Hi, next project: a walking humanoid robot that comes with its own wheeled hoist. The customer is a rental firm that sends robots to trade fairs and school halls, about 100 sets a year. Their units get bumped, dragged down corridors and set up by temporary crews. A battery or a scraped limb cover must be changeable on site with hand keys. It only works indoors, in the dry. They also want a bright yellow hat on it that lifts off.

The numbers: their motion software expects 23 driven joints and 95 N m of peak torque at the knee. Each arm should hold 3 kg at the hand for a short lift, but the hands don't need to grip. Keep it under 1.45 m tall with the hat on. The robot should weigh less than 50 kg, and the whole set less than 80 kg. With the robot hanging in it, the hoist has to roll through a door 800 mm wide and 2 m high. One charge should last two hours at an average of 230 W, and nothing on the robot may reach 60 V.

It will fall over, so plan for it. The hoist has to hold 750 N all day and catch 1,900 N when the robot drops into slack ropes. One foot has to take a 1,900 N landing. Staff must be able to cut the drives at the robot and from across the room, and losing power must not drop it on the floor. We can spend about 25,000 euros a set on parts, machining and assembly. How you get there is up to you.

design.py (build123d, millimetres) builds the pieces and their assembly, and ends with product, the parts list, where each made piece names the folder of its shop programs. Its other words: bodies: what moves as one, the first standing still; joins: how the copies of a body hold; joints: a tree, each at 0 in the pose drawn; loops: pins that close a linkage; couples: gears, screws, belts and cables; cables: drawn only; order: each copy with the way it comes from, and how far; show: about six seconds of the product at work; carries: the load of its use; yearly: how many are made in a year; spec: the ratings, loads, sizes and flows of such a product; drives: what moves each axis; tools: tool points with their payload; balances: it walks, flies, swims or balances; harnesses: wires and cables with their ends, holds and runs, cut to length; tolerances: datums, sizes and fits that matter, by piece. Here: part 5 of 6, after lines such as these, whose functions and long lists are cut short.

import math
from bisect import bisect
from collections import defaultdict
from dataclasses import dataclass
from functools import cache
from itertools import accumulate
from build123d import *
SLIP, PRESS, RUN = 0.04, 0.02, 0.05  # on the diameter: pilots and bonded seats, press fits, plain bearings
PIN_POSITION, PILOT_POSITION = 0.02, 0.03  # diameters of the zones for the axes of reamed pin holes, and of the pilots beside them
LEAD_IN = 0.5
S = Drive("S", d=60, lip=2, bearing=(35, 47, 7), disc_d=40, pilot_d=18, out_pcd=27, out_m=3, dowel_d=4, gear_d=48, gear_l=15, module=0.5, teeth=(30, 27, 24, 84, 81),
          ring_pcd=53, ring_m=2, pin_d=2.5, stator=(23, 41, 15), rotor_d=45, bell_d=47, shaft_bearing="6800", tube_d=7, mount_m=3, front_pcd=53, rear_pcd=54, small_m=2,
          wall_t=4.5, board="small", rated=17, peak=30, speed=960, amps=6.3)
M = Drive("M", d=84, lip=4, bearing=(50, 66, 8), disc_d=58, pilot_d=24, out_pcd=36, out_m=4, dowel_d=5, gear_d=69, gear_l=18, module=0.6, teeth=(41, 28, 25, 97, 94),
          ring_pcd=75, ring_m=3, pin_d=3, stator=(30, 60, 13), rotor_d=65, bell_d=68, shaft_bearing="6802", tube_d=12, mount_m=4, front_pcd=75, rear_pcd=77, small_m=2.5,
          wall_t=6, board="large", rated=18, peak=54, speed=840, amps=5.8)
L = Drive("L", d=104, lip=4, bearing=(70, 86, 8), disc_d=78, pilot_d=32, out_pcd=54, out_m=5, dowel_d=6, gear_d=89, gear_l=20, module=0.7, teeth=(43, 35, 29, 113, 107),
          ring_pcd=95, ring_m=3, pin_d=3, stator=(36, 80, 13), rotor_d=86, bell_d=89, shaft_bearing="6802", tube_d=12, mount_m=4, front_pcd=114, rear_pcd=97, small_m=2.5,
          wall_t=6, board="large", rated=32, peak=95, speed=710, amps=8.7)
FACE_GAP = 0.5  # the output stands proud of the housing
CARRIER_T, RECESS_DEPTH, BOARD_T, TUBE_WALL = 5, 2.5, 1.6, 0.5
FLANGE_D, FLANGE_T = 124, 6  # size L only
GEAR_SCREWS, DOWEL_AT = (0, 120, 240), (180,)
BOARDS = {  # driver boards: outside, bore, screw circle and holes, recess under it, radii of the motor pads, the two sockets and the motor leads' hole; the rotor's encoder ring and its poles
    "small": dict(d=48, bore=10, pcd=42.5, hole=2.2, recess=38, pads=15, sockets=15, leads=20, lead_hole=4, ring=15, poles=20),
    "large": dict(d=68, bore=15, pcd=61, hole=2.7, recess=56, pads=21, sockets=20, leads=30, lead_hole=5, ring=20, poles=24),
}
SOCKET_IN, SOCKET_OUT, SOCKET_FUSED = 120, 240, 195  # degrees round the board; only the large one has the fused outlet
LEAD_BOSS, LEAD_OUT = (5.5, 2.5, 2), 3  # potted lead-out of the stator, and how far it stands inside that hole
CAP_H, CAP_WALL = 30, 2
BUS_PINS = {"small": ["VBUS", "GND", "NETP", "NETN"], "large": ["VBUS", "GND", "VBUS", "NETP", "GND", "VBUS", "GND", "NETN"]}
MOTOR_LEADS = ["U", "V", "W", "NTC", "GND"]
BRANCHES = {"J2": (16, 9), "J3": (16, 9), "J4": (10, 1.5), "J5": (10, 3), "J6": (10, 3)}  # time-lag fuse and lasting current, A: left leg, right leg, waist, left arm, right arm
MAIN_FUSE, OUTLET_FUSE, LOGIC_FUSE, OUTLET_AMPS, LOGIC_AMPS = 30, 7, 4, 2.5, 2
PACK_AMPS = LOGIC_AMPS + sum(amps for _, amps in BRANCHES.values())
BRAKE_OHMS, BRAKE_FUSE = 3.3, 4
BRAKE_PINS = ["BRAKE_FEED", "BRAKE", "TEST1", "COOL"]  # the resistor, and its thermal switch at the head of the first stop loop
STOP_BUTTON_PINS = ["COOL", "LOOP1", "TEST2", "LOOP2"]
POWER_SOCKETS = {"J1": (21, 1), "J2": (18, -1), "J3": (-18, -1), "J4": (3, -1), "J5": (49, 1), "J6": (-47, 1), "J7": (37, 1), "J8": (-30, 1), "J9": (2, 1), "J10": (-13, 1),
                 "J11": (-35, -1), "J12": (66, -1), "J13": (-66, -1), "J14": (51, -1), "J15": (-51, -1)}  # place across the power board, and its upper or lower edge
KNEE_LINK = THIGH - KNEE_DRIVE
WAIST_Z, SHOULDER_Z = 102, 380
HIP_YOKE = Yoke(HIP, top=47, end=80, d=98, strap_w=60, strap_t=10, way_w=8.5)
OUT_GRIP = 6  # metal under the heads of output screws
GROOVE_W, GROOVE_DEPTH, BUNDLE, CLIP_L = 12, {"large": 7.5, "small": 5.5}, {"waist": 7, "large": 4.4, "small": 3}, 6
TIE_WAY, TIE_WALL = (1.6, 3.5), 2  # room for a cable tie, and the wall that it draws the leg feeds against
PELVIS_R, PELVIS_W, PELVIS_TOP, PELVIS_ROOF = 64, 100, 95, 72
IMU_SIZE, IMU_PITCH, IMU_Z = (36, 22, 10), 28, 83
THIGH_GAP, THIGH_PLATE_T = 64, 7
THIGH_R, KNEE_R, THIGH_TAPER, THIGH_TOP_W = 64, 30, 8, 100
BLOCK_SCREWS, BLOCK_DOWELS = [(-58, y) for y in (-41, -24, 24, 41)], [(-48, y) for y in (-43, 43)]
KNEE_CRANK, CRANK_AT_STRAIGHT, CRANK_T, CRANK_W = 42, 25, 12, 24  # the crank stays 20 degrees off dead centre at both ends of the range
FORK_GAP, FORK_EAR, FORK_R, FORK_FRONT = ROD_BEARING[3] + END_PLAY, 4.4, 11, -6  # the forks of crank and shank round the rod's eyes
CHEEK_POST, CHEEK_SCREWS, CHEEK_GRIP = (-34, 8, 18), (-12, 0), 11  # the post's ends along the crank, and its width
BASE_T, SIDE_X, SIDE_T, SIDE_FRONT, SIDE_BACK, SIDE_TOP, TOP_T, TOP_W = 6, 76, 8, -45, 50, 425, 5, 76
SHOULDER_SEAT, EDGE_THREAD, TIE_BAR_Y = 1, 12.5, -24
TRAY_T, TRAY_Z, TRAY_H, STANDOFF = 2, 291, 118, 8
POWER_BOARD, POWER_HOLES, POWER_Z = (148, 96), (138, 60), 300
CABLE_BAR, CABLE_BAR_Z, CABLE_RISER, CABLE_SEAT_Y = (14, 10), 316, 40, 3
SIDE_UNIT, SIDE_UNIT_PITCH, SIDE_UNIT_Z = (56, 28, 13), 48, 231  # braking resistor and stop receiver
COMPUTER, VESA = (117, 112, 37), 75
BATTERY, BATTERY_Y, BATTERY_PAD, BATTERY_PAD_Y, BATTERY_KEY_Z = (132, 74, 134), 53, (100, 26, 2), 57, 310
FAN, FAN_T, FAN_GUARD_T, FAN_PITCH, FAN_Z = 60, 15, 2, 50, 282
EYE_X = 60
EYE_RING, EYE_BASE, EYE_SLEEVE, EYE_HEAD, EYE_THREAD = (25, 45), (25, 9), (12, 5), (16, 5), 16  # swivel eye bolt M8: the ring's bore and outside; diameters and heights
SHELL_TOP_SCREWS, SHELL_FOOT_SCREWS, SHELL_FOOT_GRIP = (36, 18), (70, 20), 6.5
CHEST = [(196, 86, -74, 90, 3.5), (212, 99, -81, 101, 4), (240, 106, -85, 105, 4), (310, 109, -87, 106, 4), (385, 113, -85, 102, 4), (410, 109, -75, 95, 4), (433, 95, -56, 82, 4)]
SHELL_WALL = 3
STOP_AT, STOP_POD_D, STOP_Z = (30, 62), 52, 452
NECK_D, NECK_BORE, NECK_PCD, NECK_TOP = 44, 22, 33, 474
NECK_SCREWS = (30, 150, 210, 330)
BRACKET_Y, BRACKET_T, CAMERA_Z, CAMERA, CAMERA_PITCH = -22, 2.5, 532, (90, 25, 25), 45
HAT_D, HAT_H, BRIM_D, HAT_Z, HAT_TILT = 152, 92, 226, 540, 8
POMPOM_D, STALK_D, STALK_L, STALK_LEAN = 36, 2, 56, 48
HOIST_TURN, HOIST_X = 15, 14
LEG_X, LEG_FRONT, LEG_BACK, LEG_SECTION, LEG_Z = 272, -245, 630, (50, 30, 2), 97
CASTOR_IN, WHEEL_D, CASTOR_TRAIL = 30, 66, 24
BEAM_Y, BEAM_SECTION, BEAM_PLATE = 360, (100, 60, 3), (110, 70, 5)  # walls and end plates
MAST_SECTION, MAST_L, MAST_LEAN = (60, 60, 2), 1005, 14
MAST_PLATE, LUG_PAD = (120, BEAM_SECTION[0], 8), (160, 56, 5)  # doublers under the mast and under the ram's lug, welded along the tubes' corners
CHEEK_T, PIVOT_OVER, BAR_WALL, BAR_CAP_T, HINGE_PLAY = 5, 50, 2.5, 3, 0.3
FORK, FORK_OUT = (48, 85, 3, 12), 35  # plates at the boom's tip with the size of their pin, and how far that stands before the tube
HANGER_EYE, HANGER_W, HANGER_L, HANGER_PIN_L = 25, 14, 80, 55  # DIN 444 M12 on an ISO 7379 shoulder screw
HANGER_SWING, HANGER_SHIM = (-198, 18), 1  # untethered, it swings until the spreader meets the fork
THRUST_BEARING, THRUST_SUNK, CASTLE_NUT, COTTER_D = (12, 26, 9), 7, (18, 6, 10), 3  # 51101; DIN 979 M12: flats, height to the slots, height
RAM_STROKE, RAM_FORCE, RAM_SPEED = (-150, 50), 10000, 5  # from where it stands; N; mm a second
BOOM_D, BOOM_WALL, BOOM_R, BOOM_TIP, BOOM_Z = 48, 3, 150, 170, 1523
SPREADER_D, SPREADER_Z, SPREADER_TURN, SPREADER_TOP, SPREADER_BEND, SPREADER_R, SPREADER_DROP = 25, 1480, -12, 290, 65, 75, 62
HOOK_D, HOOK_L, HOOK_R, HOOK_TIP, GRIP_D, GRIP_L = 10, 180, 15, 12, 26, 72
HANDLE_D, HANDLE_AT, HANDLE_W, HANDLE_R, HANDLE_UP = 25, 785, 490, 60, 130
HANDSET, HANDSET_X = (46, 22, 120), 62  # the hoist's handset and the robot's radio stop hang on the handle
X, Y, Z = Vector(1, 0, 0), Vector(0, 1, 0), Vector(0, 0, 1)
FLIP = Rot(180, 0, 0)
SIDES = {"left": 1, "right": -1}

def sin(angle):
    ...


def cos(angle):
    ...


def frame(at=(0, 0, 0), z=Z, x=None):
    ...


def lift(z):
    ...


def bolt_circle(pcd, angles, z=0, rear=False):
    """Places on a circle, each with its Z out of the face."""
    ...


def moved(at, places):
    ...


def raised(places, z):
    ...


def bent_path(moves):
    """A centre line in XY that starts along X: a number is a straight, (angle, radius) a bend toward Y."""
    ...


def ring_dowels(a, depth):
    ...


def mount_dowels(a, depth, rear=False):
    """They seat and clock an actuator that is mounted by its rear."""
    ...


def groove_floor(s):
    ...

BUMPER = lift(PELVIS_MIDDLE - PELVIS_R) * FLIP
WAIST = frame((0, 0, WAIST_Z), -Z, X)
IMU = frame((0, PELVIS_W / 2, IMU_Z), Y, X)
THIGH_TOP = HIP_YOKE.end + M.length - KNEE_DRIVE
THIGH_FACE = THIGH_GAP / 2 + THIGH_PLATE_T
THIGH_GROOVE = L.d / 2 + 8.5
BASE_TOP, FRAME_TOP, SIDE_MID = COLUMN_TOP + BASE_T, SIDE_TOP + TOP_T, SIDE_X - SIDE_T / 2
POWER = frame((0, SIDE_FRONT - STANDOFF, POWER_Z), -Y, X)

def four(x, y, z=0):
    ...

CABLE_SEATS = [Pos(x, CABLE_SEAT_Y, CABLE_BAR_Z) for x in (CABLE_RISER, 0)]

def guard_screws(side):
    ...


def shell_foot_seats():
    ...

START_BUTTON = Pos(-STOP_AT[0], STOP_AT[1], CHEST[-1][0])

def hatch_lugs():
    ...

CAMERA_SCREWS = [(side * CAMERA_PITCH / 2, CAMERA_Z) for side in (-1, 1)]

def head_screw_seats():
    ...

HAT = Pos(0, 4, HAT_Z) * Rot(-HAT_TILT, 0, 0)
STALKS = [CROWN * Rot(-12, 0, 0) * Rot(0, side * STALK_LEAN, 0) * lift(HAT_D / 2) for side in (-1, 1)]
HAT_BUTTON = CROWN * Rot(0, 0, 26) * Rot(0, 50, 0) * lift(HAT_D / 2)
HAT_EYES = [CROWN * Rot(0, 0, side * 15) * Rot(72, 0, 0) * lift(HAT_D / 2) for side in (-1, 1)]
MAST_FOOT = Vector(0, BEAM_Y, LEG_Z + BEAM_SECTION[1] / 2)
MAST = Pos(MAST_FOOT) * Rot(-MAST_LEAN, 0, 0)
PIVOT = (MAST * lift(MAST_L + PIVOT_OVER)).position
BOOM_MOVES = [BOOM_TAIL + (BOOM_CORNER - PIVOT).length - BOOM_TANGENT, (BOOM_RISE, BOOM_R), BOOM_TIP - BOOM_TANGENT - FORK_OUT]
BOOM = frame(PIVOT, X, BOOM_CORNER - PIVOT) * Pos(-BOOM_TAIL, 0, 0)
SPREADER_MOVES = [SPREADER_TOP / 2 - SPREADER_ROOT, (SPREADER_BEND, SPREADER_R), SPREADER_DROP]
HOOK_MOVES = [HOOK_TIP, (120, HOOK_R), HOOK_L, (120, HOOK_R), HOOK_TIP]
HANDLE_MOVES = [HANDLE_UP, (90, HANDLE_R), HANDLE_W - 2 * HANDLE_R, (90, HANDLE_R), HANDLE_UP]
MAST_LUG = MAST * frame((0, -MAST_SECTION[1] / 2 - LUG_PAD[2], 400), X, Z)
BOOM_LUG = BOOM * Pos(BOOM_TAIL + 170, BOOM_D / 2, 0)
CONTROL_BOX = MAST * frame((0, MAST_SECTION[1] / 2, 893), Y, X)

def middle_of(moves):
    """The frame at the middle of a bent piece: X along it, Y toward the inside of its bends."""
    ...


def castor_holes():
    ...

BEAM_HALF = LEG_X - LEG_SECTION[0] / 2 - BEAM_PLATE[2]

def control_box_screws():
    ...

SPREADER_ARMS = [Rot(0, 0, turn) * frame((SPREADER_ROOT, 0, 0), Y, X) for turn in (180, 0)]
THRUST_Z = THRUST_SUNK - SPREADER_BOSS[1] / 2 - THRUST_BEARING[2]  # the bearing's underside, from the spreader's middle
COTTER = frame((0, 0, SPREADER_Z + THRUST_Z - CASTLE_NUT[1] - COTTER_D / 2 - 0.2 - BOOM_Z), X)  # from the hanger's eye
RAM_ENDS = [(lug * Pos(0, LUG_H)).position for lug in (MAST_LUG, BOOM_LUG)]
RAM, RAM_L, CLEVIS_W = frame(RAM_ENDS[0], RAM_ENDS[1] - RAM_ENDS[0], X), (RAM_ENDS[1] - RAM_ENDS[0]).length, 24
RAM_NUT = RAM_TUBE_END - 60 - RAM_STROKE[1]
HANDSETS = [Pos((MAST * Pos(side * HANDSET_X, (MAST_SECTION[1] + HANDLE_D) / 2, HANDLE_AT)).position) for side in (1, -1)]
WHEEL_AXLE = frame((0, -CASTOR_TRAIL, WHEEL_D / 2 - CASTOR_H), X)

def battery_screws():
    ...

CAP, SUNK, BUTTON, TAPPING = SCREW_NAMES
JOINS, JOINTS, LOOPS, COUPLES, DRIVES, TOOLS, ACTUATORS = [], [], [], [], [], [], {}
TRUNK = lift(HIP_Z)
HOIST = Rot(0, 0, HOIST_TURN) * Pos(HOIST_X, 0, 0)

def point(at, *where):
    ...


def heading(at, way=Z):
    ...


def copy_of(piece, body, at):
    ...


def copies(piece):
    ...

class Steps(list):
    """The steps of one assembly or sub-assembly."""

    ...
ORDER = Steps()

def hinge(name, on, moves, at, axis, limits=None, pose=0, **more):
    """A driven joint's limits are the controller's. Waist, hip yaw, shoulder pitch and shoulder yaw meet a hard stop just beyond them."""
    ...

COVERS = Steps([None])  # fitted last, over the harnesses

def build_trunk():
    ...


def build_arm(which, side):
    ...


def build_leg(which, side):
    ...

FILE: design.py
def close_up():
    """Limb covers, chest shells, battery, head and hat."""
    ORDER.put("Pelvis bumper", "pelvis", TRUNK * BUMPER, travel=30)
    ORDER.extend(COVERS[1:])
    ORDER.put("Board guard", "torso", TRUNK, -Y, 50)
    ORDER.screws("torso", BUTTON, 3, 8, moved(TRUNK, raised(guard_screws(1) + guard_screws(-1), CAP_WALL)))
    back = Steps()
    shell = back.put("Chest back", "torso", TRUNK)
    for lug in hatch_lugs():
        back.put("Insert M3", "torso", TRUNK * lug, travel=15, join=(shell, "press"))  # knurled, and pressed in hot
    for button, d, at in (("Stop button", 22, Pos(*STOP_AT, STOP_Z)), ("Start button", 16, START_BUTTON)):
        back.put(button, "torso", TRUNK * at, travel=35)
        back.put(f"Panel nut M{d}", "torso", TRUNK * at * lift(-SHELL_WALL) * FLIP, travel=32)
    ORDER.take("chest back", back, Y, 110)
    ORDER.put("Battery", "torso", TRUNK, Y, 100)
    ORDER.screws("torso", CAP, 4, 12, moved(TRUNK, battery_screws()), 50)
    ORDER.put("Battery hatch", "torso", TRUNK, Y, 30)
    ORDER.screws("torso", BUTTON, 3, 8, moved(TRUNK, raised(hatch_lugs(), 3)), 8)
    ORDER.put("Chest front", "torso", TRUNK, -Y, 90)
    ORDER.screws("torso", BUTTON, 3, 12, moved(TRUNK, shell_foot_seats()), 30)
    ORDER.put("Neck collar", "torso", TRUNK)
    ORDER.screws("torso", BUTTON, 3, 10, moved(TRUNK, four(*SHELL_TOP_SCREWS, CHEST[-1][0] + 2)))

    ORDER.put("Head bracket", "torso", TRUNK, travel=10)
    ORDER.screws("torso", BUTTON, 4, 10, moved(TRUNK, bolt_circle(NECK_PCD, NECK_SCREWS, NECK_TOP + BRACKET_T)))
    ORDER.put("Depth camera", "torso", TRUNK * frame((0, BRACKET_Y, CAMERA_Z), -Y, X))
    ORDER.screws("torso", BUTTON, 3, 6, [TRUNK * frame((x, BRACKET_Y + BRACKET_T, z), Y) for x, z in CAMERA_SCREWS])
    face = ORDER.put("Head front", "torso", TRUNK, -Y, 70)
    ORDER.put("Visor", "torso", TRUNK, -Y, 30, join=(face, "glue"))
    skull = ORDER.put("Head back", "torso", TRUNK)
    ORDER[-1] = {"put": [skull], "path": [21 * Y + 24 * Z, 10 * Y + 16 * Z, 60 * Y]}  # over the stop button
    ORDER.screws("torso", TAPPING, 2.9, 13, moved(TRUNK, head_screw_seats()))

    hat = ORDER.put("Hat", "torso", TRUNK, travel=80, join=(face, "rests"))
    JOINS.append([hat, skull, "rests"])
    for colour, at in zip(("blue", "orange"), STALKS):
        stalk = ORDER.put("Pompom stalk", "torso", TRUNK * at, travel=10, join=(hat, "glue"))
        ORDER.put(f"Pompom {colour}", "torso", TRUNK * at * lift(STALK_L - 2), travel=25, join=(stalk, "glue"))
    ORDER.put("Pompom small", "torso", TRUNK * HAT_BUTTON * lift(14), travel=6, join=(hat, "glue"))
    for at in HAT_EYES:
        ORDER.put("Hat eye", "torso", TRUNK * at * lift(1), travel=10, join=(hat, "glue"))

def build_hoist(body):
    """body takes its welded frame. Gives the places of the spreader's middle and of its hooks."""
    hoist, boom, spreader = Steps(), Steps(), Steps()
    across = heading(HOIST, X)

    def bolt(owner, kind, m, length, head, grip):
        hoist.screws(owner, kind, m, length, [head])
        hoist.put(f"Nut M{m}", owner, head * lift(-grip) * FLIP, travel=length - grip + 1)

    beam = hoist.put("Hoist beam", body, HOIST * Pos(0, BEAM_Y, LEG_Z))
    plates = [hoist.put("Beam plate", body, HOIST * frame((side * BEAM_HALF, BEAM_Y, LEG_Z), X * side, Y), join=(beam, "weld")) for side in SIDES.values()]  # all welds are MIG
    legs = [HOIST * Pos(side * LEG_X, 0, LEG_Z) for side in SIDES.values()]
    leg_names = [hoist.put("Hoist leg", body, at, join=(plate, "weld")) for at, plate in zip(legs, plates)]
    doubler = hoist.put("Mast plate", body, HOIST * Pos(MAST_FOOT), join=(beam, "weld"))
    mast = hoist.put("Hoist mast", body, HOIST * MAST, join=(doubler, "weld"))
    for side in (1, -1):
        hoist.put("Hoist cheek", body, HOIST * MAST * frame((side * MAST_SECTION[0] / 2, 0, MAST_L - PIVOT_OVER), X * side, Y * side), join=(mast, "weld"))
    pad = hoist.put("Lug pad", body, HOIST * MAST_LUG * frame((0, -LUG_PAD[2], 0), Y, X), join=(mast, "weld"))
    hoist.put("Hoist lug", body, HOIST * MAST_LUG * lift(-CHEEK_T / 2), Y, join=(pad, "weld"))
    handle_at = HOIST * MAST * frame((0, (MAST_SECTION[1] + HANDLE_D) / 2, HANDLE_AT), -Y, X) * middle_of(HANDLE_MOVES).inverse()
    handle = hoist.put("Hoist handle", body, handle_at, -Z, join=(mast, "weld"))
    for end in (frame(z=X), Pos(0, HANDLE_W) * frame(z=X)):
        hoist.put("Handle grip", body, handle_at * end, -Z, 105, join=(handle, "press"))
    for which, at, leg in zip(SIDES, legs, leg_names):
        for where, hole, y, way in zip(("front", "rear"), castor_holes(), (LEG_FRONT, LEG_BACK), (-1, 1)):
            head, castor, wheel = at * hole * lift(-LEG_SECTION[1]), f"{which} {where} castor", f"{which} {where} wheel"
            hinge(castor, body, castor, point(head, 0, 0, -10), Z)
            hinge(wheel, castor, wheel, (head * WHEEL_AXLE).position, across)
            hoist.put("Leg sleeve", body, head * lift(LEG_SECTION[1] / 2), Y * way, CASTOR_IN + 10)
            kind = "Braked castor" if where == "rear" else "Castor"
            hoist.unit([(f"{kind} head", body, head), (f"{kind} fork", castor, head), (f"{kind} wheel", wheel, head * WHEEL_AXLE)], -Z, 20)
            hoist.screws(body, BUTTON, 10, 40, [at * hole])
            hoist.put("Leg plug", body, at * frame((0, y, 0), Y * way, X), travel=15, join=(leg, "press"))
    hoist.put("Hoist control box", body, HOIST * CONTROL_BOX, Z - Y)
    for place in sorted(control_box_screws(), key=lambda place: place.position.Z):
        hoist.put("Mast sleeve", body, HOIST * place * lift(-MAST_SECTION[1] / 2), -Y, 220)
        bolt(body, CAP, 6, 75, HOIST * place * lift(3), MAST_SECTION[1] + 3)
    hoist.put("Mast plug", body, HOIST * MAST * lift(MAST_L), travel=95, join=(mast, "press"))
    for piece, at in zip(("Hoist handset", "Stop transmitter"), HANDSETS):
        hoist.put(piece, body, HOIST * at, join=(handle, "clamp"))
        hoist[-1] = {"put": hoist[-1]["put"], "path": [across * math.copysign(HANDSET[0], at.position.X), Z * HANDSET[2]]}

    tip = HOIST * lift(BOOM_Z)
    hinge("boom", body, "boom", point(HOIST, PIVOT), across)
    hinge("ram foot", body, "ram case", point(HOIST * RAM), across)
    JOINTS.append({"name": "hoist ram", "type": "slide", "on": "ram case", "moves": "ram rod", "at": point(HOIST * RAM, 0, 0, RAM_NUT), "axis": heading(HOIST * RAM), "range": RAM_STROKE})
    LOOPS.append({"between": ["ram rod", "boom"], "at": point(HOIST, RAM_ENDS[1]), "axis": across})
    hinge("hanger", "boom", "hanger", tip.position, across, HANGER_SWING, holds_by="load")
    hinge("spreader", "hanger", "spreader", point(HOIST, 0, 0, SPREADER_Z), Z, slack=True)

    tube = boom.put("Hoist boom", "boom", HOIST * BOOM)
    boom.put("Hoist lug", "boom", HOIST * BOOM_LUG * lift(-CHEEK_T / 2), Y, join=(tube, "weld"))
    for side in (1, -1):
        boom.put("Boom fork", "boom", tip * frame((side * BOOM_D / 2, FORK[1], 0), X * side, Z * side), join=(tube, "weld"))
    for end, way in ((0, -1), (1, 1)):
        boom.put("Boom plug", "boom", HOIST * BOOM * frame(bent_path(BOOM_MOVES) @ end, bent_path(BOOM_MOVES) % end * way), join=(tube, "press"))
    hoist.take("boom", boom, Z)
    for side in (1, -1):
        hoist.put("Pivot spacer", body, HOIST * frame(PIVOT + X * side * MAST_SECTION[0] / 2, X * -side, Z), X, 45)
    grip = MAST_SECTION[0] + 2 * CHEEK_T
    bolt(body, CAP, 10, 90, HOIST * frame(PIVOT + X * grip / 2, X), grip)  # the hinge bolts' self-locking nuts are only run up snug
    case, rod, _ = hoist.unit([("Ram case", "ram case", HOIST * RAM), ("Ram rod", "ram rod", HOIST * RAM), ("Ram release", "ram rod", HOIST * RAM)], heading(HOIST * RAM, -Y), 70)
    DRIVES.append({"joint": "hoist ram", "by": [case, rod], "rated": RAM_FORCE, "peak": RAM_FORCE, "speed": RAM_SPEED, "brake": True})  # worked by the hoist's own control box
    for owner, end in zip(("ram case", "ram rod"), RAM_ENDS):
        bolt(owner, BUTTON, 10, 40, HOIST * frame(end + X * CLEVIS_W / 2, X), CLEVIS_W)

    hanger = hoist.put("Hanger", "hanger", tip, -Z, 40)
    for side in (1, -1):
        hoist.put("Hanger spacer", "boom", tip * frame((side * BOOM_D / 2, 0, 0), X * -side, Z), X, 30)
    head = tip * frame((BOOM_D / 2 + FORK[2], 0, 0), X)
    hoist.put("Hanger pin", "boom", head, travel=75)
    hoist.put("Hanger shim", "boom", head * lift(-HANGER_PIN_L), -Z, 20)
    hoist.put("Nut M10", "boom", head * lift(-HANGER_PIN_L) * FLIP, travel=20)
    middle, path = HOIST * lift(SPREADER_Z) * Rot(0, 0, SPREADER_TURN - HOIST_TURN), bent_path(SPREADER_MOVES)
    boss, hooks = spreader.put("Spreader boss", "spreader", middle), []
    for arm in moved(middle, SPREADER_ARMS):
        bar, mouth = spreader.put("Spreader", "spreader", arm, X, 20, join=(boss, "weld")), arm * frame(path @ 1, path % 1)
        cap = spreader.put("Spreader cap", "spreader", mouth, travel=20, join=(bar, "weld"))
        hooks.append(frame(point(mouth, 0, 0, BAR_CAP_T + HOOK_D / 2), heading(middle, X), heading(middle, Y)))
        spreader.put("Spreader hook", "spreader", hooks[-1] * middle_of(HOOK_MOVES).inverse(), join=(cap, "weld"))
        spreader[-1].update({"from": heading(mouth), "travel": 20})
    for k, at in enumerate(hooks):
        for way in (1, -1):
            grip = copy_of("Hook grip", "spreader", at * frame((way * HOOK_L / 2, 0, 0), X * -way))
            spreader.append({"put": [grip], "along": f"Spreader hook-{k + 1}"})
            JOINS.append([grip, f"Spreader hook-{k + 1}", "press"])
    hoist.take("spreader", spreader, -Z, 65)
    hoist.unit([("Thrust bearing upper", "spreader", middle * lift(THRUST_Z)), ("Thrust bearing lower", "hanger", middle * lift(THRUST_Z))], -Z, 30)
    hoist.put("Castle nut", "hanger", HOIST * lift(SPREADER_Z + THRUST_Z) * FLIP, travel=25)
    hoist.put("Cotter", "hanger", tip * COTTER * lift(-CASTLE_NUT[0] / 2), travel=25, join=(hanger, "press"))
    ORDER.take("hoist", hoist, heading(HOIST, Y), 450)
    return middle, hooks


build_trunk()
for which, side in SIDES.items():
    build_arm(which, side)
for which, side in SIDES.items():
    build_leg(which, side)
close_up()
SWIVEL, HOOKS = build_hoist("pelvis")

# Tethers from the spreader's hooks, past the hat's brim, to the lifting eyes; a spare sling hangs from the middle
ROPE = {"d": 7, "finish": "#e8442a plastic"}
TETHERS = []
for hook, (which, side) in zip(HOOKS, reversed(SIDES.items())):
    brim = point(TRUNK * HAT, side * (BRIM_D / 2 + 7), 0, -4)
    ring = point(TRUNK, side * EYE_X, 0, FRAME_TOP + EYE_RING[1] / 2)
    eye = ring + (brim - ring).normalized() * sum(EYE_RING) / 4
    TETHERS.append(ROPE | {"through": [["spreader", hook.position - Z * HOOK_D / 2, brim - hook.position], ["torso", brim, eye - hook.position], [f"{which} lifting eye", eye, eye - brim]]})
    TETHERS.append(ROPE | {"through": [["spreader", point(SWIVEL, side * 28, 0, -SPREADER_D / 2), Vector(-side, 0, -6)], ["spreader", point(SWIVEL, side * 5, 12, -130), Vector(0, 1, -5)],
                                       ["spreader", point(SWIVEL, side * 5, 55, -215), Vector(0, 2, -3)]]})



HARNESSES = []
WIRE_COLOURS = {"VBUS": "red", "GND": "black", "NETP": "white", "NETN": "blue", "U": "yellow", "V": "green", "W": "blue", "NTC": "white"}
NETWORK_PAIR = {"kind": "2x0.14 PTFE twisted pair torsion cable", "d": 1.75}  # 100 ohm, a turn every 15 mm, no jacket
PLUG_TOP, LOOP_TOP = 16, 23.5  # over a driver board's underside
CUT_LENGTHS = {  # free lengths between ends and holds
    "motor small": [27], "motor large": [28], "hip roll": [36, 92, 80], "hip yaw": [36, 115, 80], "knee crank": [36, 102, 85], "ankle crank upper": [125, 130, 95], "ankle link": [80],
    "arm feed": [100], "shoulder roll": [35, 95, 75], "shoulder yaw": [31, 95, 90], "elbow": [31, 90, 75], "wrist yaw": [31, 95, 70], "fan": [65], "J14": [85], "J15": [75], "waist feed": [125],
    "J2": [55], "J3": [55], "J11": [70], "waist": [145, 75, 260], "imu": [80], "hip feed": [90], "battery": [110, 80], "computer": [95], "computer link": [90], "camera": [95, 100],
    "Stop button": [140, 95], "Start button": [135, 95], "hoist": [850], "handset": [930],
}


def way_of(at, *points):
    return [point(at, *p) for p in points]


def socket(unit, ref):
    return {"board": unit["board"], "ref": ref, "fitted_in_place": True, "keyed": "in and out are wired alike"}  # crimped contacts are threaded first, then latched into their housing


def power_socket(ref):
    return {"board": "Power board-1", "ref": ref, "out": Z * POWER_SOCKETS[ref][1], "fitted_in_place": True, "keyed": "by a label and the length of the lead"}


def socket_at(unit, angle):
    r = BOARDS[unit["size"].board]["sockets"]
    return r * cos(angle), r * sin(angle)


def taped(copy, at, where, along):
    return {"by": "tape", "on": copy, "at": point(at, *where), "along": heading(at, along)}


def bus_net(net, branch):
    return f"{branch}_{net}>{net}" if branch and net != "GND" else net


def bus_wires(source, target, size, amps, branch=""):
    """The supply from one socket to the next, in fine-stranded torsion wire. Large sockets have three supply pairs."""
    pins = BUS_PINS[size]
    return [[bus_net(net, branch), f"{source}.{k}", f"{target}.{k}", f"AWG20 PTFE flex {WIRE_COLOURS[net]}", round(amps / pins.count(net), 2)] for k, net in enumerate(pins, 1) if "NET" not in net]


def bus_pair(source, target, size, branch=""):
    """The Ethernet pair beside those wires. It is bought twisted, and stays so up to the contacts."""
    return NETWORK_PAIR | {"from": source, "to": target, "cores": [[bus_net(net, branch), str(k), str(k), WIRE_COLOURS[net], 0.05] for k, net in enumerate(BUS_PINS[size], 1) if "NET" in net]}


def harness(name, after, ends, runs, wires=(), holds=None, **more):
    HARNESSES.append({"name": name, "after": after, "ends": ends, "holds": holds or {}, "runs": runs, "wires": list(wires), **more})


def run(key, *stations, cover=None):
    """Ends, holds and points in turn; the cut lengths go in between."""
    lengths, via = iter(CUT_LENGTHS.get(key, ())), []
    for station in stations[:-1]:
        via += [station, next(lengths, 0)] if isinstance(station, str) else [station]
    return {"via": [*via, stations[-1]]} | ({"cover": cover} if cover else {})


def through(unit, angle):
    """From one of a driver's sockets over to its bridge, and through its hollow shaft."""
    x, y = socket_at(unit, angle)
    return [*way_of(unit["board_at"], (0.85 * x, 0.85 * y, LOOP_TOP - 3), (x / 2, y / 2, LOOP_TOP - 1), (0.15 * x, 0.15 * y, LOOP_TOP - 4)), "bridge",
            *way_of(unit["board_at"], (0, 0, -5), (0, 0, 6 - unit["size"].length))]


def into_saddle(unit):
    """Along the saddle's groove and through the notch of the cap. Gives the points before the clip and those after it."""
    s, (x, y) = unit["shape"], socket_at(unit, SOCKET_IN)
    r = s.holds.d / 2
    groove = (r + groove_floor(s)) / 2
    return (way_of(unit["link_at"], (s.reach - 2, 0, -1), (groove + 1.5, 0, -7)),
            way_of(unit["board_at"], (groove - 1, 0, 6), (r - 6, 0, 12.5), (x + 18, 0.7 * y, 20), (x + 8, y, LOOP_TOP), (x + 2, y, LOOP_TOP - 2.5)))


def into_yoke(unit):
    """Down the strap's cable way and through the window."""
    shape, (x, y) = unit["shape"], socket_at(unit, SOCKET_IN)
    way, room = shape.face - GROOVE_DEPTH[shape.drive.board] / 2, shape.end - shape.window
    inside = [(x + 24, 0.6 * y, LOOP_TOP), (x + 8, y, LOOP_TOP), (x + 2, y, LOOP_TOP - 2.5)] if shape is HIP_YOKE else [(x + 12, 0.6 * y, room - 4), (x + 1, y, (room + PLUG_TOP) / 2)]
    return (way_of(unit["link_at"], (0.5, 0, shape.saddle.front + 2), (8, 0, way - 0.5)),
            way_of(unit["link_at"], (shape.window - 4, 0, way - 2), (shape.window, 0, way - 11)) + way_of(unit["board_at"], *inside))


def into_thigh(unit):
    """Over the knee drive's housing and through the notch of its flange."""
    (x, y), groove = socket_at(unit, SOCKET_IN), GROOVE_DEPTH["large"] / 2 - THIGH_GROOVE
    return (way_of(unit["link_at"], (THIGH_TOP + 3, 0, -1), (groove - 1.5, 0, -8)),
            way_of(unit["board_at"], (groove, 0, -3), (groove + 6, 2, 8), (x - 22, 0.7 * y, 18), (x - 8, y, LOOP_TOP), (x - 2, y, LOOP_TOP - 2.5)))


def link_cable(which, source, target, way_in, amps):
    """One link of a limb's daisy chain. Where it goes from a large driver to a small one, the thinner cable leaves by the fused outlet."""
    a, b = ACTUATORS[f"{which} {source}"], ACTUATORS[f"{which} {target}"]
    (before, after), hold, fused = way_in(b), b["hold"], a["size"].board != b["size"].board
    if a["bridge"]:
        before, holds = through(a, SOCKET_FUSED if fused else SOCKET_OUT) + before, {"bridge": a["bridge"]}
    else:
        before, holds = over_the_knee(a) + before, {"tail": a["onward"] | {"after": a["fitted"]}}
    ends = {"out": socket(a, "J4" if fused else "J2"), "in": socket(b, "J1")}
    first, last = (b, "out") if way_in is into_yoke else (a, "in")  # the socket that will be shut in is plugged on the bench
    ends[last]["after"] = hold["after"] = b.get("closed", b["fitted"])
    if way_in in (into_saddle, into_thigh):
        hold["after"] = hold["by"]
    wires = bus_wires("out", "in", b["size"].board, amps)
    if fused:
        wires[0][0] = "OUTLET>VBUS"
    harness(f"{which} {target} cable", first["ready"], ends, [run(target, "out", *before, "hold", *after, "in")], wires, holds | {"hold": hold}, cables=[bus_pair("out", "in", b["size"].board)])


def over_the_knee(unit):
    """Under the tail of the cover, and into the hollow knee axle."""
    (x, y), plate = socket_at(unit, SOCKET_FUSED), unit["board_at"] * lift(-FLANGE_T - CARRIER_T)
    return (way_of(unit["board_at"], (x + 2, y, LOOP_TOP - 2.5), (x + 9, y, LOOP_TOP), (15, y, 20), (35, -5, 15)) + [point(plate, 65, 0, 12), "tail"]
            + way_of(plate, (110, 0, 6), (KNEE_LINK - 10, 0, 10), (KNEE_LINK - 1, 0, 3), (KNEE_LINK, 0, -20), (KNEE_LINK, 0, 8 - THIGH_FACE)))


def into_calf(unit):
    x, y = socket_at(unit, SOCKET_IN)
    return (way_of(unit["link_at"], (0, 0, -8), (0, -1, -18)),
            way_of(unit["link_at"], (0, -2, -58), (0, 8, -65)) + way_of(unit["board_at"], (29, 0, 11), (x + 18, 0.7 * y, 21), (x + 8, y, LOOP_TOP), (x + 2, y, LOOP_TOP - 2.5)))


def motor_leads(name, unit):
    """Through carrier and board, and over into the pads."""
    a = unit["size"]
    pads, hole = BOARDS[a.board]["pads"], BOARDS[a.board]["leads"]
    ends = {"motor": {"on": unit["stator"], "by": "lead", "at": point(unit["at"], hole - LEAD_OUT, 0, -a.stator_end - LEAD_BOSS[2]), "out": heading(unit["at"], -Z), "row": heading(unit["at"], Y), "pitch": 1},
            "driver": {"board": unit["board"], "ref": "J3", "out": heading(unit["board_at"])}}
    way = way_of(unit["board_at"], (hole, 0, BOARD_T), ((hole + pads) / 2, 0, BOARD_T + 1 + (hole - pads) / 2))
    phase = ("AWG20" if a is S else "AWG18", a.amps)
    wires = [[net, f"motor.{k}", f"driver.{k}", f"{size} PTFE {WIRE_COLOURS[net]}", amps] for k, (net, (size, amps)) in enumerate(zip(MOTOR_LEADS, [phase] * 3 + [("AWG28", 0.01)] * 2), 1)]
    harness(f"{name} motor leads", unit["board"], ends, [run(f"motor {a.board}", "motor", *way, "driver")], wires)


def wire_limbs(which, side):
    for link in (("hip pitch", "hip roll", into_saddle, 8), ("hip roll", "hip yaw", into_yoke, 7), ("hip yaw", "knee crank", into_thigh, 7), ("knee crank", "ankle crank upper", into_calf, OUTLET_AMPS),
                 ("shoulder pitch", "shoulder roll", into_saddle, OUTLET_AMPS), ("shoulder roll", "shoulder yaw", into_yoke, 2), ("shoulder yaw", "elbow", into_saddle, 1.5),
                 ("elbow", "wrist yaw", into_yoke, 1)):
        link_cable(which, *link)

    upper, lower, shoulder = (ACTUATORS[f"{which} {name}"] for name in ("ankle crank upper", "ankle crank lower", "shoulder pitch"))
    x, y = socket_at(upper, SOCKET_IN)
    way = way_of(upper["board_at"], (x - 2, -y, LOOP_TOP - 2.5), (x - 9, 3 - y, LOOP_TOP)) + way_of(lower["board_at"], (x + 9, y - 3, LOOP_TOP), (x + 2, y, LOOP_TOP - 2.5))
    harness(f"{which} ankle link", upper["fitted"], {"out": socket(upper, "J2"), "in": socket(lower, "J1")}, [run("ankle link", "out", *way, "in", cover="twisted")],
            bus_wires("out", "in", "small", OUTLET_AMPS / 2), cables=[bus_pair("out", "in", "small")])

    ref, (x, y) = "J5" if side > 0 else "J6", socket_at(shoulder, SOCKET_IN)
    way = [over_socket(ref, 20), point(TRUNK, side * 47, -36, 378), point(shoulder["board_at"], x + 10, y, 30)]
    harness(f"{which} arm feed", shoulder["fitted"], {"power": power_socket(ref), "in": socket(shoulder, "J1")}, [run("arm feed", "power", *way, "in", cover="twisted")],
            bus_wires("power", "in", "large", BRANCHES[ref][1], ref), cables=[bus_pair("power", "in", "large", ref)])

    ref = "J12" if side > 0 else "J13"
    x = side * (SIDE_X + FAN_T / 2)
    fan = {"on": f"Fan-{1 if side > 0 else 2}", "by": "lead", "at": point(TRUNK, x, -FAN / 2, FAN_Z - 20), "out": -Y, "row": X, "pitch": 1.4}
    harness(f"{which} fan lead", "Power board-1", {"fan": fan, "power": power_socket(ref)},
            [run("fan", "fan", *way_of(TRUNK, (x, -46, 254), (side * 78, -55, 240)), over_socket(ref, 11), "power")], signal_wires("fan", "power", ["+12V", "GND"], 0.2))

    piece, ref = ("Braking resistor", "J14") if side > 0 else ("Stop receiver", "J15")
    x = side * (SIDE_X + SIDE_UNIT[2] / 2)
    unit = {"on": f"{piece}-1", "by": "lead", "at": point(TRUNK, x, -SIDE_UNIT[0] / 2, SIDE_UNIT_Z), "out": -Y, "row": Z, "pitch": 2}
    wires = (signal_wires("unit", "power", BRAKE_PINS, BRAKE_FUSE, "AWG20")[:2] + signal_wires("unit", "power", BRAKE_PINS)[2:] if side > 0
             else signal_wires("unit", "power", ["+12V", "GND", "LOOP1", "STOP1", "LOOP2", "STOP2"]))
    harness(f"{piece.lower()} lead", "Power board-1", {"unit": unit, "power": power_socket(ref)},
            [run(ref, "unit", *way_of(TRUNK, (x, -44, 228), (side * 68, -56, 225)), over_socket(ref, 18), "power")], wires)


def over_socket(ref, by):
    x, edge = POWER_SOCKETS[ref]
    return point(TRUNK * POWER, x, edge * (POWER_BOARD[1] / 2 + by), 4)


def signal_wires(source, target, nets, amps=0.05, gauge="AWG26"):
    return [[net, f"{source}.{k}", f"{target}.{k}", f"{gauge} silicone {colour}", amps] for k, (net, colour) in enumerate(zip(nets, ("red", "black", "yellow", "green", "white", "blue")), 1)]


def wire_trunk():
    waist = ACTUATORS["waist yaw"]
    x, y = socket_at(waist, SOCKET_IN)
    harness("waist feed", "Power board-1", {"power": power_socket("J4"), "in": socket(waist, "J1")},
            [run("waist feed", "power", over_socket("J4", 18), point(TRUNK, -6, -40, 226), point(TRUNK, -14, -12, 218), point(waist["board_at"], x, y - 10, 40), "in", cover="twisted")],
            bus_wires("power", "in", "large", BRANCHES["J4"][1], "J4"), cables=[bus_pair("power", "in", "large", "J4")])

    # Both legs' feeds and the inertial unit's lead go through the waist's hollow shaft as one bundle, which twists between the cable bar and the pelvis' roof
    ends = {ref: power_socket(ref) for ref in ("J2", "J3", "J11")}
    ends["imu"] = {"on": "Inertial unit-1", "by": "JST GH 4", "at": point(TRUNK * IMU, 0, IMU_SIZE[1] / 2, 7), "out": -Z, "row": X, "fitted_in_place": True}
    holds = {"above": {"tie": "Chest base-1", "at": point(TRUNK, 0, TIE_BAR_Y - 7, BASE_TOP + 4), "along": Y},
             "riser": {"tie": "Cable bar-1", "at": point(TRUNK * CABLE_SEATS[0]), "along": Z}, "top": {"tie": "Cable bar-1", "at": point(TRUNK * CABLE_SEATS[1]), "along": -Z},
             "below": {"tie": "Waist clip-1", "at": point(TRUNK, 0, 0, PELVIS_ROOF - TIE_WAY[1] / 2 - 1), "along": -Z}}
    runs = [run(ref, ref, over_socket(ref, 16), point(TRUNK, POWER_SOCKETS[ref][0] * 0.4, -50, 220), "above", cover="twisted") for ref in ("J2", "J3", "J11")]
    runs += [run("waist", "above", *way_of(TRUNK, (6, -14, 218), (30, 2, 232), (CABLE_RISER, 1, 262)), "riser", point(TRUNK, CABLE_RISER / 2, 0, CABLE_BAR_Z + 24), "top", point(TRUNK, 0, 0, WAIST_Z + 30), "below"),
             run("imu", "below", *way_of(TRUNK, (0, 14, 58), (0, 44, 54), (0, 55, 58)), "imu")]
    wires, pairs = signal_wires("J11", "imu", ["+5V", "GND", "IMU_TX", "IMU_RX"]), []
    for which, ref in zip(SIDES, ("J2", "J3")):
        hip = ACTUATORS[f"{which} hip pitch"]
        ends[which] = socket(hip, "J1")
        runs.append(run("hip feed", "below", *way_of(hip["board_at"], (-22, -20, 28), (x - 18, -4, 28), (x - 7, y - 7, LOOP_TOP + 2.5), (x - 1, y - 1, LOOP_TOP - 1)), which, cover="twisted"))
        wires += bus_wires(ref, which, "large", BRANCHES[ref][1], ref)
        pairs.append(bus_pair(ref, which, "large", ref))
    harness("leg feeds", ACTUATORS["left hip pitch"]["fitted"], ends, runs, wires, holds, cables=pairs)

    top, computer_y, computer_top = BASE_TOP + BATTERY_PAD[2] + BATTERY[2], SIDE_FRONT + COMPUTER[2] / 2, TRAY_Z + COMPUTER[1] / 2
    computer = lambda by, x: {"on": "Computer-1", "by": by, "at": point(TRUNK, x, computer_y + 8, computer_top), "out": Z, "row": X}
    x = POWER_SOCKETS["J1"][0]
    pack = {"on": "Battery-1", "by": "XT90", "at": point(TRUNK, 4, 55, top), "out": Z, "row": X, "after": "Battery-1"}
    harness("battery lead", "@chest top", {"pack": pack, "power": power_socket("J1")},
            [run("battery", "pack", point(TRUNK, 16, 42, 408), "hold", point(TRUNK, x + 3, -48, 410), "power")],
            [["GND", "pack.1", "power.1", "AWG10 silicone black", PACK_AMPS], ["BATTERY", "pack.2", "power.2", "AWG10 silicone red", PACK_AMPS]],
            {"hold": taped("Chest top-1", TRUNK, (x + 6, -12, SIDE_TOP - 5.6), -Y)})
    x = POWER_SOCKETS["J7"][0]
    harness("computer supply", "Power board-1", {"power": power_socket("J7"), "computer": computer("barrel", x - 2)},
            [run("computer", "power", over_socket("J7", 28), point(TRUNK, x, -36, 390), "computer", cover="twisted")],
            [["+19V", "power.1", "computer.1", "AWG20 silicone red", 3.5], ["GND", "power.2", "computer.2", "AWG20 silicone black", 3.5]])
    x = POWER_SOCKETS["J8"][0]
    harness("computer link", "Power board-1", {"power": power_socket("J8"), "computer": computer("USB-A", x)},
            [run("computer link", "power", over_socket("J8", 28), point(TRUNK, x, -38, 394), "computer")],
            cables=[{"kind": "USB cable", "d": 3, "from": "power", "to": "computer", "cores": [["USB_DM", "2", "2", "white", 0.02], ["USB_DP", "3", "3", "green", 0.02], ["GND", "4", "4", "black", 0.02]]}])
    camera = {"on": "Depth camera-1", "by": "USB-C", "at": point(TRUNK, 0, BRACKET_Y, CAMERA_Z), "out": Y, "row": X, "after": "Depth camera-1"}
    harness("camera cable", "@chest top", {"camera": camera, "computer": computer("USB-A", -6)},
            [run("camera", "camera", *way_of(TRUNK, (0, 14, 526), (0, 18, 507), (0, 8, 480)), "neck", point(TRUNK, -2, 0, 415), "computer")],
            holds={"neck": taped("Neck-1", TRUNK, (0, NECK_BORE / 2 - 2, 462), -Z)},
            cables=[{"kind": "USB cable", "d": 3.5, "from": "camera", "to": "computer", "amps": 0.6}])
    for button, ref, nets, at, by in (("Stop button", "J9", STOP_BUTTON_PINS, Pos(*STOP_AT, STOP_Z - 32), "screw"), ("Start button", "J10", ["+3V3", "START"], START_BUTTON * lift(-24), "solder")):
        x = POWER_SOCKETS[ref][0]
        ends = {"button": {"on": f"{button}-1", "by": by, "at": point(TRUNK * at), "out": -Z, "row": X, "pitch": 4}, "power": power_socket(ref)}
        way = way_of(TRUNK, (at.position.X, 58, 385), (0.7 * at.position.X, 36, 392))
        hold = taped("Chest top-1", TRUNK, (x + math.copysign(8, x), -22, SIDE_TOP - 1.6), -Y)
        harness(f"{button.lower()} lead", "@chest top", ends, [run(button, "button", *way, "hold", point(TRUNK, x, -48, 400), "power")], signal_wires("button", "power", nets), {"hold": hold})


def wire_hoist():
    ends = {"box": {"on": "Hoist control box-1", "by": "barrel", "at": point(HOIST * CONTROL_BOX, 55, -20, 35), "out": heading(HOIST, X), "row": Z},
            "ram": {"on": "Ram case-1", "by": "mould", "at": point(HOIST * RAM, 31, -45, 90), "out": heading(HOIST, X)}}
    way = way_of(HOIST * MAST, (120, 68, 860), (143, 66, 780), (160, 45, 680), (165, 10, 450), (135, -40, 360), (90, -110, 440))  # hangs behind the handle
    harness("hoist lead", "Ram case-1", ends, [run("hoist", "box", *way, "ram")],
            cables=[{"kind": "2x0.75 white cable", "d": 6, "from": "box", "to": "ram", "cores": [["RAM+", "1", "1", "brown", 4], ["RAM-", "2", "2", "blue", 4]]}])
    ends = {"box": {"on": "Hoist control box-1", "by": "jack", "at": point(HOIST * CONTROL_BOX, 55, 15, 35), "out": heading(HOIST, X), "row": Z},
            "handset": {"on": "Hoist handset-1", "by": "mould", "at": point(HOIST * HANDSETS[0], 0, (HANDLE_D + HANDSET[1]) / 2, HANDLE_D / 2 - HANDSET[2]), "out": -Z}}
    way = way_of(HOIST, (105, 650, 975), (115, 655, 860), (125, 640, 620), (110, 625, 470), (65, 620, 480), (HANDSET_X, 615, 650))
    harness("handset cord", "Hoist handset-1", ends, [run("handset", "box", *way, "handset")],
            cables=[{"kind": "3x0.25 white cable", "d": 5, "from": "box", "to": "handset", "cores": [[net, str(k), str(k), colour, 0.05] for k, (net, colour) in enumerate((("KEYS", "brown"), ("UP", "white"), ("DOWN", "green")), 1)]}])


for name, unit in ACTUATORS.items():
    motor_leads(name, unit)
for which, side in SIDES.items():
    wire_limbs(which, side)
wire_trunk()
wire_hoist()


# ---------------------------------------------------------------- tolerances


def pin_holes(holes, face, *pilots):
    """Reamed holes in close positions, to each other and to the pilots. face and pilots are points on those faces.
    The datums are the seating face, the first pilot and the first hole or, with no pilot, the first two holes."""
    axes = [point(hole, 0, 0, -2) for hole in holes]
    return {"datums": [face, *pilots[:1], *axes][:3],
            "features": [{"at": at, "position": PILOT_POSITION} for at in pilots] + [{"at": at, "size": "H7", "position": PIN_POSITION} for at in axes]}

TOLERANCES = {
    "Pelvis": pin_holes(moved(WAIST, bolt_circle(M.out_pcd, DOWEL_AT, rear=True)), point(WAIST, M.disc_d / 2 - 1, 0, 0), point(WAIST, M.pilot_d / 2, 0, 1)),
    "Thigh block": pin_holes([Pos(*at, THIGH_GAP / 2) for at in BLOCK_DOWELS], (THIGH_TOP + 1, THIGH_TOP_W / 2 - 2, THIGH_GAP / 2)),
    **{f"Thigh {which} plate": pin_holes([Pos(*at) for at in BLOCK_DOWELS], (0, THIGH_R - 2, -THIGH_PLATE_T)) for which in ("inner", "outer")},
    "Knee crank": pin_holes([*bolt_circle(L.out_pcd, DOWEL_AT, CRANK_T), Pos(KNEE_CRANK, 0, CRANK_T)], (L.out_pcd / 2, 0, 0), (L.pilot_d / 2, 0, 1)),
    "Crank cheek": pin_holes([Pos(KNEE_CRANK, 0, CRANK_T + FORK_GAP) * FLIP, *bolt_circle(L.out_pcd, DOWEL_AT, CRANK_T, rear=True)], (sum(CHEEK_SCREWS) / 2, 0, CRANK_T)),
    "Wrist cone": pin_holes(bolt_circle(S.out_pcd, DOWEL_AT, OUT_GRIP), (S.disc_d / 2 - 1, 0, 0), (S.pilot_d / 2, 0, 1)),
}
for a in (S, M, L):
    rear_holes = [] if a is L else mount_dowels(a, a.housing_end, rear=True)
    TOLERANCES[f"Bearing housing {a.size}"] = pin_holes(ring_dowels(a, 0), (0, a.d / 2 - 1, -FACE_GAP), (0, (a.bearing[1] + SLIP) / 2, -a.disc_t))
    TOLERANCES[f"Housing {a.size}"] = pin_holes(ring_dowels(a, a.housing_front) + rear_holes, (0, a.d / 2 - 1, -a.housing_front),
                                                (0, (a.gear_d + SLIP) / 2, -a.housing_front - 1), (0, a.room_d / 2, -a.stator_front))
for a in (S, M):
    face, pilot, journal = (a.disc_d / 2 - 1, 0, 0), ((a.pilot_d - SLIP) / 2, 0, 1), ((a.bearing[0] - SLIP) / 2, 0, -a.disc_t / 2)
    TOLERANCES[f"Output disc {a.size}"] = pin_holes(bolt_circle(a.out_pcd, DOWEL_AT), face, pilot) | {"datums": [face, journal]}
    TOLERANCES[f"Stator carrier {a.size}"] = pin_holes(mount_dowels(a, a.housing_end), (0, a.d / 2 - 1, -a.housing_end), (0, (a.room_d - SLIP) / 2, LEAD_IN - a.housing_end))


if __name__ == "__main__":
    assembly = Compound(children=[
        *copies("Housing S"),  # Housing S
        *copies("Bearing housing S"),  # Bearing housing S
        *copies("Output disc S"),  # Output disc S
        *copies("Stator carrier S"),  # Stator carrier S
        *copies("Rotor shaft S"),  # Rotor shaft S
        *copies("Rotor bell S"),  # Rotor bell S
        *copies("Cable tube S"),  # Cable tube S
        *copies("Output bearing S inner"),  # Output bearing S inner
        *copies("Output bearing S outer"),  # Output bearing S outer
        *copies("Stator S"),  # Stator S
        *copies("Rotor S"),  # Rotor S
        *copies("Reducer S ring"),  # Reducer S ring
        *copies("Reducer S output"),  # Reducer S output
        *copies("Reducer S carrier"),  # Reducer S carrier
        *copies("Reducer S sun"),  # Reducer S sun
        *copies("Rotor encoder ring S"),  # Rotor encoder ring S
        *copies("Cable bush S"),  # Cable bush S
        *copies("Housing M"),  # Housing M
        *copies("Bearing housing M"),  # Bearing housing M
        *copies("Output disc M"),  # Output disc M
        *copies("Stator carrier M"),  # Stator carrier M
        *copies("Rotor shaft M"),  # Rotor shaft M
        *copies("Rotor bell M"),  # Rotor bell M
        *copies("Cable tube M"),  # Cable tube M
        *copies("Output bearing M inner"),  # Output bearing M inner
        *copies("Output bearing M outer"),  # Output bearing M outer
        *copies("Stator M"),  # Stator M
        *copies("Rotor M"),  # Rotor M
        *copies("Reducer M ring"),  # Reducer M ring
        *copies("Reducer M output"),  # Reducer M output
        *copies("Reducer M carrier"),  # Reducer M carrier
        *copies("Reducer M sun"),  # Reducer M sun
        *copies("Rotor encoder ring M"),  # Rotor encoder ring M
        *copies("Cable bush M"),  # Cable bush M
        *copies("Housing L"),  # Housing L
        *copies("Bearing housing L"),  # Bearing housing L
        *copies("Output disc L"),  # Output disc L
        *copies("Stator carrier L"),  # Stator carrier L
        *copies("Rotor shaft L"),  # Rotor shaft L
        *copies("Rotor bell L"),  # Rotor bell L
        *copies("Cable tube L"),  # Cable tube L
        *copies("Output bearing L inner"),  # Output bearing L inner
        *copies("Output bearing L outer"),  # Output bearing L outer
        *copies("Stator L"),  # Stator L
        *copies("Rotor L"),  # Rotor L
        *copies("Reducer L ring"),  # Reducer L ring
        *copies("Reducer L output"),  # Reducer L output
        *copies("Reducer L carrier"),  # Reducer L carrier
        *copies("Reducer L sun"),  # Reducer L sun
        *copies("Rotor encoder ring L"),  # Rotor encoder ring L
        *copies("Cable bush L"),  # Cable bush L
        *copies("Driver board small"),  # Driver board small
        *copies("Drive cap S"),  # Drive cap S
        *copies("Groove clip small"),  # Groove clip small
        *copies("Flat clip small"),  # Flat clip small
        *copies("Stop pin S"),  # Stop pin S
        *copies("Output encoder ring small"),  # Output encoder ring small
        *copies("Tube bush small"),  # Tube bush small
        *copies("Driver board large"),  # Driver board large
        *copies("Drive cap M"),  # Drive cap M
        *copies("Groove clip large"),  # Groove clip large
        *copies("Flat clip large"),  # Flat clip large
        *copies("Stop pin M"),  # Stop pin M
        *copies("Output encoder ring large"),  # Output encoder ring large
        *copies("Tube bush large"),  # Tube bush large
        *copies("Bearing 6800 inner"),  # Bearing 6800 inner
        *copies("Bearing 6800 outer"),  # Bearing 6800 outer
        *copies("Bearing 6802 inner"),  # Bearing 6802 inner
        *copies("Bearing 6802 outer"),  # Bearing 6802 outer
        *copies("Pelvis"),  # Pelvis
        *copies("Waist column"),  # Waist column
        *copies("Hip drum"),  # Hip drum
        *copies("Hip saddle"),  # Hip saddle
        *copies("Hip yoke"),  # Hip yoke
        *copies("Hip sleeve"),  # Hip sleeve
        *copies("Hip cable cover"),  # Hip cable cover
        *copies("Thigh block"),  # Thigh block
        *copies("Thigh inner plate"),  # Thigh inner plate
        *copies("Thigh outer plate"),  # Thigh outer plate
        *copies("Thigh spacer"),  # Thigh spacer
        *copies("Thigh front cover"),  # Thigh front cover
        *copies("Knee guard"),  # Knee guard
        *copies("Thigh rear cover"),  # Thigh rear cover
        *copies("Knee drive cover"),  # Knee drive cover
        *copies("Knee crank"),  # Knee crank
        *copies("Knee rod"),  # Knee rod
        *copies("Crank cheek"),  # Crank cheek
        *copies("Knee axle"),  # Knee axle
        *copies("Knee cap"),  # Knee cap
        *copies("Shank"),  # Shank
        *copies("Shin cover"),  # Shin cover
        *copies("Calf cover"),  # Calf cover
        *copies("Ankle crank"),  # Ankle crank
        *copies("Ankle rod long"),  # Ankle rod long
        *copies("Ankle rod short"),  # Ankle rod short
        *copies("Ankle cross"),  # Ankle cross
        *copies("Toe block"),  # Toe block
        *copies("Heel block"),  # Heel block
        *copies("Foot plate"),  # Foot plate
        *copies("Sole"),  # Sole
        *copies("Shoulder saddle"),  # Shoulder saddle
        *copies("Upper arm"),  # Upper arm
        *copies("Upper arm cover"),  # Upper arm cover
        *copies("Elbow saddle"),  # Elbow saddle
        *copies("Forearm"),  # Forearm
        *copies("Forearm cover"),  # Forearm cover
        *copies("Wrist cone"),  # Wrist cone
        *copies("Hand ball"),  # Hand ball
        *copies("Chest base"),  # Chest base
        *copies("Chest side left"),  # Chest side left
        *copies("Chest side right"),  # Chest side right
        *copies("Chest top"),  # Chest top
        *copies("Tray"),  # Tray
        *copies("Board guard"),  # Board guard
        *copies("Cable bar"),  # Cable bar
        *copies("Waist clip"),  # Waist clip
        *copies("Cable bridge leg"),  # Cable bridge leg
        *copies("Cable bridge shoulder"),  # Cable bridge shoulder
        *copies("Cable bridge arm"),  # Cable bridge arm
        *copies("Power board"),  # Power board
        *copies("Chest front"),  # Chest front
        *copies("Chest back"),  # Chest back
        *copies("Battery hatch"),  # Battery hatch
        *copies("Battery pad"),  # Battery pad
        *copies("Neck collar"),  # Neck collar
        *copies("Neck"),  # Neck
        *copies("Head bracket"),  # Head bracket
        *copies("Head front"),  # Head front
        *copies("Head back"),  # Head back
        *copies("Visor"),  # Visor
        *copies("Hat"),  # Hat
        *copies("Pompom stalk"),  # Pompom stalk
        *copies("Hoist leg"),  # Hoist leg
        *copies("Hoist beam"),  # Hoist beam
        *copies("Beam plate"),  # Beam plate
        *copies("Mast plate"),  # Mast plate
        *copies("Lug pad"),  # Lug pad
        *copies("Hoist mast"),  # Hoist mast
        *copies("Hoist cheek"),  # Hoist cheek
        *copies("Hoist lug"),  # Hoist lug
        *copies("Hoist handle"),  # Hoist handle
        *copies("Hoist boom"),  # Hoist boom
        *copies("Boom fork"),  # Boom fork
        *copies("Spreader"),  # Spreader
        *copies("Spreader boss"),  # Spreader boss
        *copies("Spreader cap"),  # Spreader cap
        *copies("Spreader hook"),  # Spreader hook
        *copies("Pivot spacer"),  # Pivot spacer
        *copies("Hanger spacer"),  # Hanger spacer
        *copies("Leg sleeve"),  # Leg sleeve
        *copies("Mast sleeve"),  # Mast sleeve
        *copies("Knee bush"),  # Knee bush
        *copies("Ankle bush"),  # Ankle bush
        *copies("Knee pin"),  # Knee pin
        *copies("Rod bearing"),  # Rod bearing
        *copies("Rod bearing ball"),  # Rod bearing ball
        *copies("Cheek bearing inner"),  # Cheek bearing inner
        *copies("Cheek bearing outer"),  # Cheek bearing outer
        *copies("Rod end"),  # Rod end
        *copies("Rod end ball"),  # Rod end ball
        *copies("Lock nut M6"),  # Lock nut M6
        *copies("Nut M6"),  # Nut M6
        *copies("Nut M8"),  # Nut M8
        *copies("Nut M10"),  # Nut M10
        *copies("Set screw M5x6"),  # Set screw M5x6
        *copies("Ankle pin"),  # Ankle pin
        *copies("Cable bush inlet"),  # Cable bush inlet
        *copies("Cable bush outlet"),  # Cable bush outlet
        *copies("Lifting eye"),  # Lifting eye
        *copies("Lifting eye screw"),  # Lifting eye screw
        *copies("Pelvis bumper"),  # Pelvis bumper
        *copies("Insert M3"),  # Insert M3
        *copies("Standoff"),  # Standoff
        *copies("Battery"),  # Battery
        *copies("Computer"),  # Computer
        *copies("Depth camera"),  # Depth camera
        *copies("Inertial unit"),  # Inertial unit
        *copies("Fan"),  # Fan
        *copies("Fan guard"),  # Fan guard
        *copies("Braking resistor"),  # Braking resistor
        *copies("Stop receiver"),  # Stop receiver
        *copies("Stop button"),  # Stop button
        *copies("Start button"),  # Start button
        *copies("Panel nut M16"),  # Panel nut M16
        *copies("Panel nut M22"),  # Panel nut M22
        *copies("Ram case"),  # Ram case
        *copies("Ram rod"),  # Ram rod
        *copies("Ram release"),  # Ram release
        *copies("Hanger"),  # Hanger
        *copies("Hanger pin"),  # Hanger pin
        *copies("Hanger shim"),  # Hanger shim
        *copies("Castle nut"),  # Castle nut
        *copies("Cotter"),  # Cotter
        *copies("Thrust bearing lower"),  # Thrust bearing lower
        *copies("Thrust bearing upper"),  # Thrust bearing upper
        *copies("Hoist control box"),  # Hoist control box
        *copies("Hoist handset"),  # Hoist handset
        *copies("Stop transmitter"),  # Stop transmitter
        *copies("Castor head"),  # Castor head
        *copies("Castor fork"),  # Castor fork
        *copies("Castor wheel"),  # Castor wheel
        *copies("Braked castor head"),  # Braked castor head
        *copies("Braked castor fork"),  # Braked castor fork
        *copies("Braked castor wheel"),  # Braked castor wheel
        *copies("Mast plug"),  # Mast plug
        *copies("Leg plug"),  # Leg plug
        *copies("Boom plug"),  # Boom plug
        *copies("Hook grip"),  # Hook grip
        *copies("Handle grip"),  # Handle grip
        *copies("Pompom blue"),  # Pompom blue
        *copies("Pompom orange"),  # Pompom orange
        *copies("Pompom small"),  # Pompom small
        *copies("Hat eye"),  # Hat eye
        *copies("Cap screw M3x16"),  # Cap screw M3x16
        *copies("Dowel 5x20"),  # Dowel 5x20
        *copies("Countersunk screw M4x16"),  # Countersunk screw M4x16
        *copies("Dowel 3x14"),  # Dowel 3x14
        *copies("Cap screw M2.5x8"),  # Cap screw M2.5x8
        *copies("Cap screw M2.5x6"),  # Cap screw M2.5x6
        *copies("Countersunk screw M4x12"),  # Countersunk screw M4x12
        *copies("Cap screw M4x40"),  # Cap screw M4x40
        *copies("Button screw M3x25"),  # Button screw M3x25
        *copies("Button screw M3x20"),  # Button screw M3x20
        *copies("Tapping screw 2.9x16"),  # Tapping screw 2.9x16
        *copies("Countersunk screw M5x16"),  # Countersunk screw M5x16
        *copies("Button screw M4x8"),  # Button screw M4x8
        *copies("Button screw M4x10"),  # Button screw M4x10
        *copies("Button screw M3x6"),  # Button screw M3x6
        *copies("Cap screw M4x12"),  # Cap screw M4x12
        *copies("Cap screw M2.5x12"),  # Cap screw M2.5x12
        *copies("Cap screw M4x55"),  # Cap screw M4x55
        *copies("Cap screw M4x16"),  # Cap screw M4x16
        *copies("Dowel 4x16"),  # Dowel 4x16
        *copies("Countersunk screw M3x12"),  # Countersunk screw M3x12
        *copies("Dowel 2.5x14"),  # Dowel 2.5x14
        *copies("Cap screw M2x16"),  # Cap screw M2x16
        *copies("Cap screw M2x8"),  # Cap screw M2x8
        *copies("Cap screw M2x12"),  # Cap screw M2x12
        *copies("Cap screw M2x6"),  # Cap screw M2x6
        *copies("Countersunk screw M3x10"),  # Countersunk screw M3x10
        *copies("Cap screw M3x12"),  # Cap screw M3x12
        *copies("Cap screw M3x55"),  # Cap screw M3x55
        *copies("Tapping screw 2.9x9.5"),  # Tapping screw 2.9x9.5
        *copies("Dowel 6x20"),  # Dowel 6x20
        *copies("Button screw M3x8"),  # Button screw M3x8
        *copies("Cap screw M5x16"),  # Cap screw M5x16
        *copies("Cap screw M4x20"),  # Cap screw M4x20
        *copies("Button screw M5x16"),  # Button screw M5x16
        *copies("Cap screw M4x60"),  # Cap screw M4x60
        *copies("Countersunk screw M3x8"),  # Countersunk screw M3x8
        *copies("Cap screw M6x25"),  # Cap screw M6x25
        *copies("Cap screw M6x30"),  # Cap screw M6x30
        *copies("Dowel 6x14"),  # Dowel 6x14
        *copies("Cap screw M5x20"),  # Cap screw M5x20
        *copies("Button screw M3x12"),  # Button screw M3x12
        *copies("Button screw M3x10"),  # Button screw M3x10
        *copies("Tapping screw 2.9x13"),  # Tapping screw 2.9x13
        *copies("Button screw M10x40"),  # Button screw M10x40
        *copies("Cap screw M6x75"),  # Cap screw M6x75
        *copies("Cap screw M10x90"),  # Cap screw M10x90
    ])


def posture(seconds, angles=()):
    return {"move": {drive["joint"]: 0 for drive in DRIVES if drive["joint"] != "hoist ram"} | dict(angles), "seconds": seconds}
